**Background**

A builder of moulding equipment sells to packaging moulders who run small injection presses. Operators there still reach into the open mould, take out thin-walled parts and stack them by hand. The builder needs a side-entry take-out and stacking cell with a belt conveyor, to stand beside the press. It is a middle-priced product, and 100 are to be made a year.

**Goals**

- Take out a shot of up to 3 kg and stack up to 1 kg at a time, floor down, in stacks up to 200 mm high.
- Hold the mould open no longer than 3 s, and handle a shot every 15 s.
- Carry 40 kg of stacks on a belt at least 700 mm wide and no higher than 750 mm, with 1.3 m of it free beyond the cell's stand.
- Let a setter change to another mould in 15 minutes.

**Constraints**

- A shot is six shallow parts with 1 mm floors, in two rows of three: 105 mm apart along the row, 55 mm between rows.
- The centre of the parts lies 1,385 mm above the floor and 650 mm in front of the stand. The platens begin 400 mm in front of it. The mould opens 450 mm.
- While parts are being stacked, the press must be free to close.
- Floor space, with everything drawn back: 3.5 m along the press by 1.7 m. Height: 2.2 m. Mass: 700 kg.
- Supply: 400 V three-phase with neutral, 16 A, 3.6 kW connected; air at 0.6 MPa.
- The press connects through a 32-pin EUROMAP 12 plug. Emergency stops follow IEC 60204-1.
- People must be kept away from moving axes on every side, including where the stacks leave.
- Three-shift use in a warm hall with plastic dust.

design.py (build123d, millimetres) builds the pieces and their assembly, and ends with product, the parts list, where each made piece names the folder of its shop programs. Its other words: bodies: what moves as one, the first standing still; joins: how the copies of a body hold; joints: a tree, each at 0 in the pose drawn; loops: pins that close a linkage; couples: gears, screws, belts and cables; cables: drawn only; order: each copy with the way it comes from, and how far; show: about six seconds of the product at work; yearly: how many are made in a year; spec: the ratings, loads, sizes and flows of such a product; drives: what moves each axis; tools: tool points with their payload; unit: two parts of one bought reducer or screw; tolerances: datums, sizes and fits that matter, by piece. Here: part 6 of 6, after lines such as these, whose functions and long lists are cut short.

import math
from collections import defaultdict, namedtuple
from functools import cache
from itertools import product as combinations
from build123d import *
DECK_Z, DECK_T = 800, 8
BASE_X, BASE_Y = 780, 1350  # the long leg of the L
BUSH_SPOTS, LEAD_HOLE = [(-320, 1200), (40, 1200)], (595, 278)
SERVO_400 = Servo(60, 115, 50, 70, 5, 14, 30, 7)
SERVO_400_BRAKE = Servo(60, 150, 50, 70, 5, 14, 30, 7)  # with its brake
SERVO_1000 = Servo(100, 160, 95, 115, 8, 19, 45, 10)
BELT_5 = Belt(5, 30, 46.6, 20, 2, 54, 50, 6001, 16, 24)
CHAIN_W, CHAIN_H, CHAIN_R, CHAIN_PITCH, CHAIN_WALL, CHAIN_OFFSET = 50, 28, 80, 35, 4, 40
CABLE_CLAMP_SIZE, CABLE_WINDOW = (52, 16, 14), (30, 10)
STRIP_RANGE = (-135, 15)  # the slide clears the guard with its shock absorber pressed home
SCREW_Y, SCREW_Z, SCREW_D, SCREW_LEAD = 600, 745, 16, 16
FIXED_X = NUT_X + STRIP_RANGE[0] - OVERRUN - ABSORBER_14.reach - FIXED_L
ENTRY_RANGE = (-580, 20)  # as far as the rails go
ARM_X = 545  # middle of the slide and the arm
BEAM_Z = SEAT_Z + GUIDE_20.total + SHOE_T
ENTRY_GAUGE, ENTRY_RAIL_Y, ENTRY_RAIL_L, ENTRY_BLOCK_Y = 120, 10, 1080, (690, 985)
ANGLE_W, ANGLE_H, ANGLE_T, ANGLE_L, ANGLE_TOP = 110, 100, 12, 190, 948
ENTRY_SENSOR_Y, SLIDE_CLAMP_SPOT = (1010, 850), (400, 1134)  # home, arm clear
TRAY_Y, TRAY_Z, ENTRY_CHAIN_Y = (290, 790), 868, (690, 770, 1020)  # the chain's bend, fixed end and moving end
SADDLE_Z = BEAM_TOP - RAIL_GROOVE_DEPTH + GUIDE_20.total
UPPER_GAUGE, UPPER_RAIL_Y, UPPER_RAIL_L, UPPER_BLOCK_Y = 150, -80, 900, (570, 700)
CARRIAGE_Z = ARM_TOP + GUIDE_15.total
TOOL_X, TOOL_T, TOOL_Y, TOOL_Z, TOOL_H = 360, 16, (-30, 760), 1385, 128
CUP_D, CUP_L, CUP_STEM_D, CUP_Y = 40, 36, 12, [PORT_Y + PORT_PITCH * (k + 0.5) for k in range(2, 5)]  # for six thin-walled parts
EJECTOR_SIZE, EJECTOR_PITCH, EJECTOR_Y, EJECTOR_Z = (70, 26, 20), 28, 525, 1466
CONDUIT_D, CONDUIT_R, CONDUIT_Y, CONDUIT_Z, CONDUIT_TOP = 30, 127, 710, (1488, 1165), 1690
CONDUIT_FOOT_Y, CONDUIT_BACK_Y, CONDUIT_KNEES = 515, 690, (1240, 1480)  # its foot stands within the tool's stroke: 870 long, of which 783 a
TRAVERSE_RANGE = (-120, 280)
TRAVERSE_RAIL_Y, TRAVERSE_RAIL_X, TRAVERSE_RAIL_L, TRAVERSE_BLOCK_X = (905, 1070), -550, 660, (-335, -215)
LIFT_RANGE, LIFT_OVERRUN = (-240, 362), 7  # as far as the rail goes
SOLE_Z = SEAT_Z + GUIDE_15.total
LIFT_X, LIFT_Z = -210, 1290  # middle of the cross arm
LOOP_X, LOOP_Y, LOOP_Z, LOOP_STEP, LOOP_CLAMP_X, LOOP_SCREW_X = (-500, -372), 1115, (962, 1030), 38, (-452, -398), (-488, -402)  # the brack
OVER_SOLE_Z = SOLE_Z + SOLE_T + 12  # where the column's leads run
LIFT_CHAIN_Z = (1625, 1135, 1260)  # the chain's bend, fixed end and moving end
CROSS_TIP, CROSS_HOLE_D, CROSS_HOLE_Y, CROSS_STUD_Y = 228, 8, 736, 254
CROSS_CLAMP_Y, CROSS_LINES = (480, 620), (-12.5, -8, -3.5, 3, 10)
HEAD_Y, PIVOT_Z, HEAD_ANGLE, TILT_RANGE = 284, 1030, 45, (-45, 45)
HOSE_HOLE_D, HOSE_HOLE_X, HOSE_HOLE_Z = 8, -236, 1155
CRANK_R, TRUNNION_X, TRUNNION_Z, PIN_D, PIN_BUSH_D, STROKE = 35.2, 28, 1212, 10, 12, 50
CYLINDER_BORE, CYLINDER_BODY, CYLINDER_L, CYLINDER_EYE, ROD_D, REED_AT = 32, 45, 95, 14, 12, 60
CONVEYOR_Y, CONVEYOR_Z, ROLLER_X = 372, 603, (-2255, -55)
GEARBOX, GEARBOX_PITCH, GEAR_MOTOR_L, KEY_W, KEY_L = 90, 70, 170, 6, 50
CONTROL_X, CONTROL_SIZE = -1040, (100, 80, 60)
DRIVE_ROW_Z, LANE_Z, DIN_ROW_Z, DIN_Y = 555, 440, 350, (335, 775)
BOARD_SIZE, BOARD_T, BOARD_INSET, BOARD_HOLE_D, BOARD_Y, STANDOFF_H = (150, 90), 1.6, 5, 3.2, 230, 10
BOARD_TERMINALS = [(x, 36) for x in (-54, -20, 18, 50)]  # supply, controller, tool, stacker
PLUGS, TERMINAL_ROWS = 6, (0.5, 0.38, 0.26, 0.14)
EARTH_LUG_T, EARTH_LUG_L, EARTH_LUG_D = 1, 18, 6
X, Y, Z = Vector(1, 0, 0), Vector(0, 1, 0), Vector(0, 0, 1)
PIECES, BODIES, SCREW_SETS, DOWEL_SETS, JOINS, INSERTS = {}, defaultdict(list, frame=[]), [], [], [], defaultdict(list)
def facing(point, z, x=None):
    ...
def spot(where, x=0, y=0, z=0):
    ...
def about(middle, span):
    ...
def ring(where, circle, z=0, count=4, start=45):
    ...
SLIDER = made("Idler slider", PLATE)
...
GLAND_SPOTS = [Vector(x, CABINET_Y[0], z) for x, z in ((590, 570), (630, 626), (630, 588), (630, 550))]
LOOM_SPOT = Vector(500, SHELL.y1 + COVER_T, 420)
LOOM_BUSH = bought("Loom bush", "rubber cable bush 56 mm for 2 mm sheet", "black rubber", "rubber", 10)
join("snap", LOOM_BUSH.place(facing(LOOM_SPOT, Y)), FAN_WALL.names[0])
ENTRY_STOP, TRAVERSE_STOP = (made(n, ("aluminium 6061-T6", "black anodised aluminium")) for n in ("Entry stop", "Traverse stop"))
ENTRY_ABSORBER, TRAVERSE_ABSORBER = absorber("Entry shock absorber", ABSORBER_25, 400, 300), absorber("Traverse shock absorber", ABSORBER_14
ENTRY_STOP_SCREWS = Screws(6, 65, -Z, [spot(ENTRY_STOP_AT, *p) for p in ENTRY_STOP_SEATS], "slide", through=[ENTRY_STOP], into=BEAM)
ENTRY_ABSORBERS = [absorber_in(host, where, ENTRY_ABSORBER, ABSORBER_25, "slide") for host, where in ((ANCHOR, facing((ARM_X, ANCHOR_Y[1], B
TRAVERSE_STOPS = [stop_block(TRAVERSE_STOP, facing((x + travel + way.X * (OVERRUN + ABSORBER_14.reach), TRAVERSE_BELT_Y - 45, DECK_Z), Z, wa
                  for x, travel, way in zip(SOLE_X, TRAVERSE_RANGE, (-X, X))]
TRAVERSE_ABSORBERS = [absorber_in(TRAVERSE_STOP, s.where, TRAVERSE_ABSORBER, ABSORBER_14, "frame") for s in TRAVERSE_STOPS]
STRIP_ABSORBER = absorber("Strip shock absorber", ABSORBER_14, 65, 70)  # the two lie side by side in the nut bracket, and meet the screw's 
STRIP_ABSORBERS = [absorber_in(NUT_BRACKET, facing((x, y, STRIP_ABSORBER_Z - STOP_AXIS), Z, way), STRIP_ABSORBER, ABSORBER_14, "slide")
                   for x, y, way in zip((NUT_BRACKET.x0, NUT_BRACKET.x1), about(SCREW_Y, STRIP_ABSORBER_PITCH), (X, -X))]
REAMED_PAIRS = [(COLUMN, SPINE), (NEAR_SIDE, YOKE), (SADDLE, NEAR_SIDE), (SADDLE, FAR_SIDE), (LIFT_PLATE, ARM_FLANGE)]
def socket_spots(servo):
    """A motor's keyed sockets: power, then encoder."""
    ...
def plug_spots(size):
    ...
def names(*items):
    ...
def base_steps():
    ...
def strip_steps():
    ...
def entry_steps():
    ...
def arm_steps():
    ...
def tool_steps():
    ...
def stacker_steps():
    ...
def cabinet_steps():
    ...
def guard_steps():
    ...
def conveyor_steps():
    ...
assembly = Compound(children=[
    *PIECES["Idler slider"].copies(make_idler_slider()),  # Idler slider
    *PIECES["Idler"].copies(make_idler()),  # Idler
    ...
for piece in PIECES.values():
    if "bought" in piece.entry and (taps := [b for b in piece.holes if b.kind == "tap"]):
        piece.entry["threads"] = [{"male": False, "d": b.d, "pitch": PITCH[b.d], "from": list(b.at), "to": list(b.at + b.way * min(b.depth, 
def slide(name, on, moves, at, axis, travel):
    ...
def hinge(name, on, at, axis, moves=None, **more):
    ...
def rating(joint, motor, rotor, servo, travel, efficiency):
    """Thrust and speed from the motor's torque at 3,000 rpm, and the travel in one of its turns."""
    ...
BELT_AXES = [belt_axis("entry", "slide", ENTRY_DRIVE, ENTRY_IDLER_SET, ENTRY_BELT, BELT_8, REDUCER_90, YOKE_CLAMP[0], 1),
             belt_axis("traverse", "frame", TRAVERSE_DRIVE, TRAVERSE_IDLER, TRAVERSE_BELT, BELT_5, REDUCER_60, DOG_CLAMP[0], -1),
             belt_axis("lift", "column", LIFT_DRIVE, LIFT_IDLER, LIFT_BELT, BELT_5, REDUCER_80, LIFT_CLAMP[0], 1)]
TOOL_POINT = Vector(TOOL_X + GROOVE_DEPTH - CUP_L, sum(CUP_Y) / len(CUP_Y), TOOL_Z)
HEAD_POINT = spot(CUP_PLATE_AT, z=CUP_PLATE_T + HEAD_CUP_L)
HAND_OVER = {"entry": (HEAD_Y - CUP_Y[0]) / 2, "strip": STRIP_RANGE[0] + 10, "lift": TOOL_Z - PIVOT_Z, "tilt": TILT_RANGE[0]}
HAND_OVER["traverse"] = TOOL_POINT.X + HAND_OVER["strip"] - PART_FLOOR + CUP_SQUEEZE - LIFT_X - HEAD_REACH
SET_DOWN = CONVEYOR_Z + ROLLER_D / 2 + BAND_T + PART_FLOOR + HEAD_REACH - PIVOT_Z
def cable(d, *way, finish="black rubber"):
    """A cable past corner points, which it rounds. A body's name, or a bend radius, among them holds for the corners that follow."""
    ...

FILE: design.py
def motor_socket(motor, servo, k):
    return spot(motor.places[0] * Pos(socket_spots(servo)[k]), y=-12)

def plug(name, k, copy=0):
    """The k-th plug under a unit on the chassis. A drive's are: motor, encoder, mains, bus, safe torque off, and its brake's supply or its resistor."""
    return spot(PIECES[name].places[copy], *plug_spots(UNITS[name])[k]) - Z * 2.5


def terminal(name, k, side=1, copy=0, row=0):
    """The k-th of the three terminals in a row on a module's top or underside."""
    wide, high, deep = MODULES[name]
    return spot(PIECES[name].places[copy], wide * (k - 1) / 3, side * high / 2, TERMINAL_ROWS[row] * deep)


def safety(use):
    """A terminal group on the safety relay's top."""
    k = ("press", "supply", "stop buttons", "pendant", "controller", "arm clear", "entry", "lift", "strip", "valves", "traverse", "dump valve").index(use)
    return terminal("Safety relay", k % 3, row=k // 3)


def board_terminal(k):
    return spot(BOARD_AT, *BOARD_TERMINALS[k], BOARD_T + 6) + Z * 4


def link(d, a, b, z=LANE_Z, finish="dark grey plastic"):
    """A wire in the cabinet, along the lane between the two rows or under the lower one."""
    return cable(d, a, (a.X, a.Y, z), (b.X, b.Y, z), b, finish=finish)


def from_wall(start, end, reach=30):
    """The corners from a fitting in the plug wall down to the lane, and on to a plug or terminal."""
    return start, start + Y * reach, (start.X, start.Y + reach, LANE_Z), (end.X, end.Y, LANE_Z), end


def over_cabinet(end, k):
    """From a terminal out through the k-th gland, and back over the cabinet's top."""
    gland, reach, over = GLAND_SPOTS[k], (80, 52, 64, 76)[k], SHELL.z1 + 10
    x = gland.X + 9 * k - 9
    return *from_wall(gland, end, 54 - 6 * k)[::-1], gland - Y * reach, (x, gland.Y - reach, over), (x, SHELL.y1 + 100 + 12 * k, over)


def loom(start, k):
    """From a plug or terminal out through the k-th place in the cabinet's bush."""
    place = (ring(facing(LOOM_SPOT, Y), 36, count=12) + ring(facing(LOOM_SPOT, Y), 15, count=6) + [LOOM_SPOT])[k]
    lane = LANE_Z if start.Z < LANE_Z else place.Z
    return start, (start.X, start.Y, lane), (place.X, max(start.Y + 60, 330), place.Z), place + Y * (85 + 3 * k)


def under_deck(start, k, end):
    """On from the bush, round the cabinet, to the point under `end`, and up to it."""
    corners = loom(start, k)
    past = [(SHELL.x0 - 60, corners[-1].Y, corners[-1].Z)] if end.Y < SHELL.y1 else []
    return *corners, *past, (end.X, end.Y, corners[-1].Z), end


def deck_place(bush, k):
    return ring(Pos(*BUSH_SPOTS[bush], DECK_Z + 10), 28, count=7)[k]


def from_dump_valve(k, end):
    start = spot(DUMP_VALVE.places[0], 30, 0, 22 + 14 * k)
    return start, start - X * (60 + 12 * k), (start.X - 60 - 12 * k, start.Y, 620 - 12 * k), (end.X, end.Y, 620 - 12 * k), end


def slide_loop(k):
    """From the deck's bush in a standing loop to the lower slide, and in line with its cable clamp."""
    foot, y = deck_place(1, k), SLIDE_CLAMP_SPOT[1] + 6 * (k - 2)
    return 90, (foot.X, foot.Y, 1090), "slide", (255, y, 1090), 45, (255, y, ANGLE_TOP + CABLE_WINDOW[1] / 2)


def across_slide(k, x):
    """On from the slide's cable clamp, behind the entry stop, as far as x."""
    _, y, z = slide_loop(k)[-1]
    return *slide_loop(k), (BEAM.x0 + 8 - 3 * k, y, z), (BEAM.x0 + 58 - 3 * k, y + 60, z), (x, y + 60, z)


def conduit_way(side=Vector()):
    """The conduit's corners from the arm to the tool."""
    head, foot = (p.position + side for p in CONDUIT_END.places)
    return (CONDUIT_R, (foot.X, foot.Y, CONDUIT_KNEES[0]), "tool", (foot.X, CONDUIT_BACK_Y, CONDUIT_KNEES[1]), (foot.X, CONDUIT_BACK_Y, CONDUIT_TOP), (head.X, head.Y, CONDUIT_TOP))


def column_loop(k):
    """From the deck's bush in a standing loop, and down through a clamp to the foot of the column."""
    foot, x = deck_place(0, k), LOOP_CLAMP_X[k // 3] + 9 * (k % 3 - 1)
    return 55, (foot.X, foot.Y, 1090), "column", (x, LOOP_Y, 1090), 45, (x, LOOP_Y, OVER_SOLE_Z)


def tool_line(k):
    """On from the lower slide through the entry chain and the conduit, to the back of the tool."""
    (_, y, z), side, low, high = slide_loop(k)[-1], X * (8 * k - 8), *about(ENTRY_CHAIN.places[0].position.Z, 2 * CHAIN_R)
    x, bend, turn, (head, foot) = CHAIN_X + side.X, ENTRY_CHAIN_Y[0] - CHAIN_R, ENTRY_CHAIN_Y[2] + 50, (p.position + side for p in CONDUIT_END.places)
    return (*across_slide(k, x), (x, y, z), (x, y - 120, low), CHAIN_R, (x, bend, low), (x, bend, high), "arm", 42, (x, turn, high), (x, turn, high + 84), (foot.X, foot.Y, high + 84),
            *conduit_way(side), 36, (head.X, head.Y, TOOL_Z + 30))


def lift_line(start, k):
    """From under the valve box through the lift chain, to the far side of the cross arm."""
    y, (rising, falling), top, z = LIFT_CHAIN_Y - 16 + 7 * k, about(LIFT_CHAIN_X, 2 * CHAIN_R), LIFT_CHAIN_Z[0] + CHAIN_R, LIFT_Z + CROSS_LINES[k]
    return ("column", start, 32, (start.X, start.Y, 905), (rising, y, 905), CHAIN_R, (rising, y, top), (falling, y, top),
            "lift", 36, (falling, y, z - 85), (LINK.x1 + 14, y - 80, z - 85), (LINK.x1 + 14, 790, z - 85), (LIFT_X + 25, 690, z))


def servo_cables():
    cables = []
    for k, (d, finish) in enumerate(((8, "black rubber"), (6, "dark grey plastic"))):  # power, encoder
        for n, motor in enumerate((STRIP_MOTOR, TRAVERSE_DRIVE.motor)):
            cables.append(cable(d, *under_deck(plug("Small drive", k, n), 2 * n + k, motor_socket(motor, SERVO_400, k)), finish=finish))
        end, foot = motor_socket(ENTRY_DRIVE.motor, SERVO_1000, k), deck_place(1, 5 + k)
        cables.append(cable(d, *under_deck(plug("Entry drive", k), 4 + k, foot), 90, (foot.X, foot.Y, end.Z), "slide", 45, end - Y * 50 - X * 100, end - Y * 50, end))
        end, x, y = motor_socket(LIFT_DRIVE.motor, SERVO_400_BRAKE, k), LIFT_X - 9 + 18 * k, SPINE.y0 + 26
        cables.append(cable(d, *under_deck(plug("Lift drive", k), 6 + k, deck_place(0, 4 + k)), *column_loop(4 + k), (-384 + 14 * k, y + 10 * k, OVER_SOLE_Z - 4 * k), 32, (x, y + 10 * k, OVER_SOLE_Z - 4 * k),
                            (x, y + 10 * k, end.Z + 12 * k), (end.X - 70, y - 12, end.Z + 12 * k), (end.X, y - 12, end.Z), end, finish=finish))
    return cables


def cabinet_wires():
    isolator, pendant, fan, press = (spot(PIECES[n].places[0], z=-18) for n in (*FITTINGS, "Press socket"))
    low, to_fan, rcd = 270, terminal("Power supply", 2), "Residual-current breaker"
    wires = [cable(6, *from_wall(isolator - Z * 8, terminal("Circuit breaker", 0))), cable(3, fan - X * 50, fan - X * 50 - Y * 25, (fan.X - 50, fan.Y - 25, LANE_Z + 15), (to_fan.X, to_fan.Y, LANE_Z + 15), to_fan)]
    wires += [cable(7, *from_wall(pendant + X * 5, plug("Motion controller", 3))), cable(5, *from_wall(pendant - X * 5, safety("pendant"))),
              cable(7, *from_wall(press - X * 15, plug("Motion controller", 2), 50)), cable(7, *from_wall(press + X * 15, safety("press"), 50))]
    wires += [link(6, terminal("Circuit breaker", 1, -1), terminal(rcd, 1, -1), low), link(6, terminal(rcd, 1), plug("Mains filter", 0)), link(6, plug("Mains filter", 2), terminal("Terminal row", 2)),
              link(4, terminal("Terminal row", 0, -1), terminal("Power supply", 1, -1), low), link(6, terminal("Terminal row", 1), terminal("Contactor", 1, 1, 1)), link(6, terminal("Contactor", 0, -1, 1), terminal("Contactor", 2, -1), low)]
    drives = {"entry": ("Entry drive", 0), "lift": ("Lift drive", 0), "strip": ("Small drive", 0), "traverse": ("Small drive", 1)}
    for k, (axis, (name, copy)) in zip((2, 0, 1, 0), drives.items()):
        wires += [link(6, terminal("Contactor", k), plug(name, 2, copy)), link(4, safety(axis), plug(name, 4, copy), LANE_Z - 8, "yellow plastic")]
    bus = [plug("Motion controller", 0), *(plug(name, 3, copy) for name, copy in drives.values())]
    wires += [link(4, a, b, LANE_Z + 8, "blue plastic") for a, b in zip(bus, bus[1:])]
    wires += [link(5, plug("Entry drive", 5), plug("Braking resistor", 0)), link(4, terminal("Power supply", 0), plug("Lift drive", 5)), link(4, terminal("Power supply", 2), plug("Motion controller", 1)),
              link(4, terminal("Power supply", 1), safety("supply")), link(4, safety("valves"), board_terminal(0)), link(5, plug("Motion controller", 5), board_terminal(1)), link(4, safety("controller"), plug("Motion controller", 4))]
    return wires + [link(4, terminal("Safety relay", 1, -1), terminal("Contactor", 1, -1, k), low) for k in range(2)]


def earth_wires():
    inlet, row, control = spot(PIECES["Isolator"].places[0], 0, 8, -18), terminal("Terminal row", 0), spot(CONTROL.places[0], 0, -CONTROL_SIZE[1] / 2, 34)
    chassis, base, conveyor, shell, cover = (spot(lug, EARTH_LUG_L, 0, (EARTH_LUG_D + EARTH_LUG_T) / 2) for lug in EARTH_LUG.places)
    out, under = loom(row, 14), terminal("Terminal row", 2, -1)
    return [cable(4, *way, finish="green plastic") for way in (
        from_wall(inlet, row, 60), (row, (row.X, row.Y, LANE_Z), (chassis.X, chassis.Y, LANE_Z), chassis),
        (*out, (base.X, out[-1].Y, out[-1].Z), (base.X, base.Y + 60, out[-1].Z), base + Y * 60, base),
        (control, (control.X, control.Y, conveyor.Z - 20), conveyor - Z * 20, conveyor), (under, (under.X, under.Y, 280), shell + Y * 70, shell),
        (under + X * 8, (under.X + 8, under.Y, 290), (cover.X + 60, cover.Y, 290), cover - Z * 60, cover))]


def field_cables():
    inlet, stop, switch, control = spot(PIECES["Isolator"].places[0], 0, 8, -18), spot(STOP_BUTTON.places[0], 0, -35, 25), spot(AIR_UNIT.places[0], -30, 0, 40), spot(CONTROL.places[0], 0, -CONTROL_SIZE[1] / 2, 30)
    mains, gland, motor = over_cabinet(inlet, 0)[3:], GLAND_SPOTS[0], spot(GEAR_MOTOR_AT, GEARBOX + 50, 0, GEARBOX + 8)
    cables = [cable(11, 36, inlet, inlet + Y * 38, gland + Y * (inlet.Y + 38 - gland.Y), 60, *mains[1:], (mains[-1][0], 1100, 5.5), (mains[-1][0], BASE_Y + 150, 5.5)),
              cable(6, *over_cabinet(plug("Motion controller", 1), 1), (switch.X + 70, switch.Y, 600), switch + X * 70, switch),
              cable(6, *over_cabinet(safety("stop buttons"), 2), (stop.X, stop.Y, 630), stop),
              cable(7, *over_cabinet(terminal("Contactor", 2), 3), (560, 1100, 3.5), (control.X - 25, 1100, 3.5), (control.X - 25, control.Y, 400), control - X * 25),
              cable(5, *loom(plug("Motion controller", 3), 17), (500, 1112, 2.5), (control.X - 38, 1112, 2.5), (control.X - 38, control.Y, 400), control - X * 38),
              cable(7, control + X * 25, (control.X + 25, control.Y - 5, 560), (-480, control.Y - 5, 560), motor - X * 150 - Z * 60, motor - Z * 60, motor)]
    belt_stop, coil, link_end = spot(STOP_BUTTON.places[1], 0, -35, 25), spot(DUMP_VALVE.places[0], 0, 45, 43), stop - X * 20
    cables += [cable(6, link_end, (link_end.X, link_end.Y, 3), (link_end.X, 1124, 3), (control.X - 70, 1124, 3), (control.X - 70, belt_stop.Y, 3), (control.X - 70, belt_stop.Y, 510), belt_stop - Z * 38, belt_stop),
               cable(4, *loom(safety("dump valve"), 18), (LOOM_SPOT.X, 1100, LOOM_SPOT.Z), (coil.X + 55, 1100, LOOM_SPOT.Z), (coil.X + 55, coil.Y + 45, 600), coil + X * 55 + Y * 45, coil + Y * 45, coil),
               cable(10, spot(AIR_UNIT.places[0], 30, 0, 28), spot(DUMP_VALVE.places[0], -30, 0, 28), finish="blue plastic")]
    strip, traverse, hole, foot = spot(SENSOR.places[3], -15, 0, 14), spot(SENSOR.places[2], 0, 8, 4), Vector(*LEAD_HOLE, SHELL.z1 + 25), deck_place(0, 6)
    cables += [cable(3.5, *loom(plug("Motion controller", 0), 10), (hole.X, SHELL.y1 + 115, hole.Z), hole, 11, (hole.X, hole.Y, strip.Z), strip),
               cable(3.5, *under_deck(plug("Motion controller", 1), 11, foot), (foot.X, foot.Y, 840), (-480, 1170, traverse.Z), (-570, 1120, traverse.Z), (-570, 1025, traverse.Z), (traverse.X, 1025, traverse.Z), traverse)]
    for k, where in enumerate(SENSOR.places[:2]):
        end, x, source = spot(where, 15, 0, 6), ARM_X - 30 + 60 * k, safety("arm clear") if k else plug("Motion controller", 2)
        cables.append(cable(3.5, *under_deck(source, 12 + k, deck_place(1, 3 + k)), *across_slide(3 + k, x), (x, 1100, end.Z), (x, end.Y + 35, end.Z), end + Y * 12, end))
    return cables


def tool_cables():
    rear, front = ([spot(EJECTOR.places[0], x, y, EJECTOR_SIZE[2] / 2) for y in EJECTOR_LEVELS] for x in about(0, EJECTOR_SIZE[0]))
    conduit, (*ports, lead) = [spot(p, z=26) for p in CONDUIT_END.places], (spot(MONITOR.places[0], x, 16, 28) for x in (-15, -8.5, -2, 13))
    round_mount = lambda x, end: ((x, MOUNT.y1 + 30, end.Z), (end.X, MOUNT.y1 + 30, end.Z), end)
    cables = [cable(CONDUIT_D, "arm", conduit[1], *conduit_way(), conduit[0])]
    for k, (d, source, end) in enumerate(((6, under_deck(board_terminal(2), 8, deck_place(1, 0)), rear[1]), (6, from_dump_valve(1, deck_place(1, 1)), rear[2]))):
        cables.append(cable(d, *source, *tool_line(k), (420 + 9 * k, 615, TOOL_Z + 30), (420 + 9 * k, 615, end.Z), end + Y * 38, end))
    for start, y, port in zip((front[1], front[0], front[2]), CUP_Y, ports):  # from an ejector through the tees of a pair of cups to the monitor
        x = TOOL.x1 + 17
        over = [start - Y * 20, (x, y, start.Z)] if y < start.Y else [start - Y * 25, (x + 35, start.Y - 25, start.Z), (x + 35, y, start.Z), (x, y, TOOL.z1 + 10)]
        cables.append(cable(6, "tool", 20, start, *over, (x, y, port.Z), *round_mount(x, port), finish="clear"))
    signals = tool_line(2)
    return cables + [cable(6, *under_deck(plug("Motion controller", 0), 15, deck_place(1, 2)), *signals[:-1], (*signals[-1][:2], lead.Z), 22, *round_mount(signals[-1][0], lead))]


def stacker_cables():
    valves, junction = (spot(p.places[0], -53, 0, z) for p, z in ((MANIFOLD, 31), (JUNCTION, 17)))
    cables = [cable(7, *under_deck(board_terminal(3), 9, deck_place(0, 1)), *column_loop(1), (valves.X + 9, valves.Y - 2, OVER_SOLE_Z), valves + X * 9 - Y * 2),
              cable(8, *from_dump_valve(0, deck_place(0, 0)), *column_loop(0), (valves.X, valves.Y - 8, OVER_SOLE_Z), valves - Y * 8),
              cable(6, *under_deck(plug("Motion controller", 1), 16, deck_place(0, 3)), *column_loop(3), (junction.X - 8, junction.Y, OVER_SOLE_Z), junction - X * 8)]
    for k, where in enumerate(SENSOR.places[-3:]):
        start, x, end = spot(where, -15, 0, 3 + 4 * k), SPINE.x0 - 3 - 4 * k, junction + X * (4 * k - 2) - Y * 5
        cables.append(cable(3.5, "column", start, 11, start + Y * 15, 20, (x, start.Y + 15, OVER_SOLE_Z + 16), (-345, start.Y + 10, OVER_SOLE_Z + 16), (end.X, end.Y, OVER_SOLE_Z + 16 + 5 * k), end))
    for k, reach in enumerate((CYLINDER_EYE + 10, CYLINDER_EYE + CYLINDER_L - 10)):
        port = spot(BARREL.places[0], 0, CYLINDER_BODY / 2, reach)
        cables.append(cable(4, *lift_line(valves + X * (9 * k - 9) + Y * 6 * k, k), (LIFT_X + 25, 420, LIFT_Z + CROSS_LINES[k]), 24, (port.X + 26, HEAD_Y + 30, LIFT_Z + CROSS_LINES[k]), "barrel", port + X * 26, port))
    lead = spot(SWITCH.places[0], 20, 0, 22)
    nose, ejector, tee = Vector(LIFT_X + 25, CROSS_TIP - 25, LIFT_Z), INLINE_EJECTOR.places[0], spot(FITTING.places[-1], z=17)
    reed, supply, switch = spot(BARREL.places[0], 11, CYLINDER_BODY / 2, REED_AT), spot(ejector, -16, 0, 38), spot(SWITCH.places[0], -20, 0, 22)
    cables += [cable(4, *lift_line(junction + X * 7 + Y * 4, 2), (nose.X, 420, nose.Z + CROSS_LINES[2]), 24, (reed.X + 34, reed.Y + 30, nose.Z + CROSS_LINES[2]), "barrel", reed + X * 34, reed),
               cable(3.5, *lift_line(junction + X * 2 + Y * 7, 4), (nose.X, lead.Y + 130, LIFT_Z + CROSS_LINES[4]), (nose.X, lead.Y + 80, lead.Z), lead + Y * 35, lead),
               cable(8, *lift_line(valves + X * 8 + Y * 7, 3), (nose.X, CROSS_TIP + 40, nose.Z + CROSS_LINES[3]), 60, (nose.X, CROSS_TIP - 40, nose.Z - 20), (nose.X, CROSS_TIP - 75, 1130), "head", 40, supply - Y * 45, supply),
               cable(6, "head", spot(ejector, -11, 0, 17), spot(ejector, -40, 0, 17), tee - Y * 40, tee - Y * 7, finish="clear"),
               cable(6, "head", tee + Y * 7, tee + Y * 80, "lift", 24, (HOSE_HOLE_X, HEAD_Y + 80, HOSE_HOLE_Z), (HOSE_HOLE_X, CROSS_TIP - 14, HOSE_HOLE_Z), (LIFT_X + 36, CROSS_TIP - 14, LIFT_Z - 25),
                     (LIFT_X + 36, switch.Y - 90, switch.Z), switch - Y * 40, switch)]
    return cables


# Rails
#   400 V three-phase and neutral, 16 A: mains lead 5 x 2.5 mm2, isolator, breaker, residual-current breaker, filter, terminal row; the earth goes on to studs on the chassis, shell, cover, base and conveyor.
#   230 V to the drives and the belt, 14 A over three phases: through both contactors, which the safety relay opens.
#   24 V 5 A: the power supply feeds controller, safety relay, fan, sensors, and the lift drive's brake output (0.4 A).
#   24 V 1 A from the safety relay's delayed outputs: the output board and the dump valve.
#   Air, 0.6 MPa: from the air unit through the dump valve to the tool's ejectors and the stacker's manifold.
# Loads
#   Entry, lift, strip and traverse motors: a drive each (18, 8, 8 and 8 A peak), a 1.5 mm2 power cable and an encoder cable.
#   Lift brake: its drive's brake output, by two cores of the lift's power cable.
#   Ejector valves and both coils of the tilt valve, which keeps its side without current: the output board, by a multicore to the tool and one to the valve box.
#   Lift switches, reed switches and the head's vacuum switch: controller inputs, by the junction and its multicore.
#   The vacuum monitor, the pressure switch and the home switches: controller inputs, by their own leads.
#   Conveyor motor: the speed control on its frame, which a controller output starts by the run lead.
# Stop circuit, two channels
#   Into the safety relay: the two stop buttons in series, the pendant's stop and enabling switch, the press's stop and gate contacts, and the arm-clear switch.
#   Out to the press by its dry contacts: the robot's stop, and "mould area free".
#   A stop is of category 1 to IEC 60204-1. At once the controller brakes all servo axes at peak torque (entry: 0.2 s), while the valves and the air stay on; the head may swing on until the air is out.
#   After 0.3 s the relay takes the torque off all four drives, opens both contactors, turns off the valves and lets the air out. Without power each drive shorts its motor, and the lift's brake closes.
CABLES = servo_cables() + cabinet_wires() + earth_wires() + field_cables() + tool_cables() + stacker_cables()

product = {
    "name": "Side-entry take-out and stacking robot with belt conveyor",
    "yearly": 100,
    "pieces": {name: piece.entry for name, piece in PIECES.items()},
    "bodies": dict(BODIES),
    "joins": JOINS,
    "joints": [
        slide("strip", "frame", "slide", (ARM_X, SCREW_Y, BEAM_Z), X, STRIP_RANGE),
        slide("entry", "slide", "arm", (ARM_X, sum(ENTRY_BLOCK_Y) / 2, SADDLE_Z), Y, ENTRY_RANGE),
        slide("telescope", "arm", "tool", (ARM_X, sum(UPPER_BLOCK_Y) / 2, CARRIAGE_Z), Y, ENTRY_RANGE),
        slide("traverse", "frame", "column", (sum(TRAVERSE_BLOCK_X) / 2, sum(TRAVERSE_RAIL_Y) / 2, SOLE_Z), X, TRAVERSE_RANGE),
        slide("lift", "column", "lift", (LIFT_X, LIFT_FACE, LIFT_Z), Z, LIFT_RANGE),
        hinge("tilt", "lift", PIVOT, Y, "head", range=list(TILT_RANGE)),
        hinge("trunnion", "lift", TRUNNION, Y, "barrel", range=[-5, 5]),
        slide("piston", "barrel", "rod", TRUNNION + STROKE_WAY * CYLINDER_L / 2, STROKE_WAY, about(0, STROKE)),
        hinge("conveyor", "frame", (ROLLER_X[1], CONVEYOR_Y, CONVEYOR_Z), -Y, "drive roller"),
        hinge("tail roller", "frame", (ROLLER_X[0], CONVEYOR_Y, CONVEYOR_Z), -Y),
        hinge("screw", "frame", (FIXED_X, SCREW_Y, SCREW_Z), X),
        *[hinge(i.name, "arm", i.where.position, X) for i in TELESCOPE_IDLERS],
        *[joint for axis in BELT_AXES for joint in axis[0]]],
    "loops": [{"between": ["rod", "head"], "at": list(CRANK_PIN), "axis": list(Y)}],
    "couples": [
        {"follows": "screw", "drive": "strip", "ratio": -360 / SCREW_LEAD, "between": names(BALL_SCREW, BALL_NUT), "unit": True},
        {"follows": "telescope", "drive": "entry", "ratio": 1, "between": [TOOL_CLAMPS[0][0], ANCHOR_CLAMP[0]], "belt": TELESCOPE_BELT.names[0]},
        {"follows": "tip idler", "drive": "entry", "ratio": -360 / (BELT_5.pitch * BELT_5.teeth), "between": [TELESCOPE_IDLERS[0].wheel, ANCHOR_CLAMP[0]], "belt": TELESCOPE_BELT.names[0]},
        {"follows": "tail idler", "drive": "tip idler", "between": [i.wheel for i in TELESCOPE_IDLERS[::-1]], "belt": TELESCOPE_BELT.names[0]},
        {"follows": "tail roller", "drive": "conveyor", "between": ROLLER.names, "belt": BAND.names[0]},
        *[couple for axis in BELT_AXES for couple in axis[1]]],
    "drives": [
        rating("strip", STRIP_MOTOR, STRIP_ROTOR, SERVO_400, SCREW_LEAD, 0.9),
        *[axis[2] for axis in BELT_AXES],
        {"joint": "tilt", "by": names(BARREL, ROD), "rated": 8.5, "peak": 10, "speed": 225},  # 0.5 and 0.6 MPa on the rod side, at the ends of the swing
        {"joint": "conveyor", "by": names(GEAR_MOTOR, GEAR_OUTPUT), "rated": 24, "peak": 40, "speed": 340}],  # 15 m/min
    "tools": [{"on": TOOL.names[0], "at": list(TOOL_POINT), "payload_kg": 3}, {"on": CUP_PLATE.names[0], "at": list(HEAD_POINT), "payload_kg": 1}],
    "tolerances": {"together": [[piece.name for piece in pair] for pair in REAMED_PAIRS]},
    "cables": CABLES,
    "order": base_steps() + strip_steps() + entry_steps() + arm_steps() + tool_steps() + stacker_steps() + cabinet_steps() + guard_steps() + conveyor_steps(),
    "show": [
        {"move": {"entry": ENTRY_RANGE[0], "lift": HAND_OVER["lift"], "tilt": HAND_OVER["tilt"]}, "seconds": 1},  # into the mould
        {"move": {"strip": -60}, "seconds": 0.4},  # onto the parts
        {"move": {"strip": 0}, "seconds": 0.4},
        {"move": {"entry": HAND_OVER["entry"]}, "seconds": 0.8},
        {"move": {"strip": HAND_OVER["strip"], "traverse": HAND_OVER["traverse"]}, "seconds": 0.7},  # the head takes them
        {"move": {"strip": 0, "traverse": -60, "tilt": TILT_RANGE[1]}, "seconds": 0.8},
        {"move": {"lift": SET_DOWN}, "seconds": 0.8},  # and stacks them
        {"move": {"lift": 0, "tilt": 0, "traverse": 0, "entry": 0, "conveyor": 340}, "seconds": 1.1}],
    "spec": {"grams": 520000, "volts": 400, "watts": 2950},
}
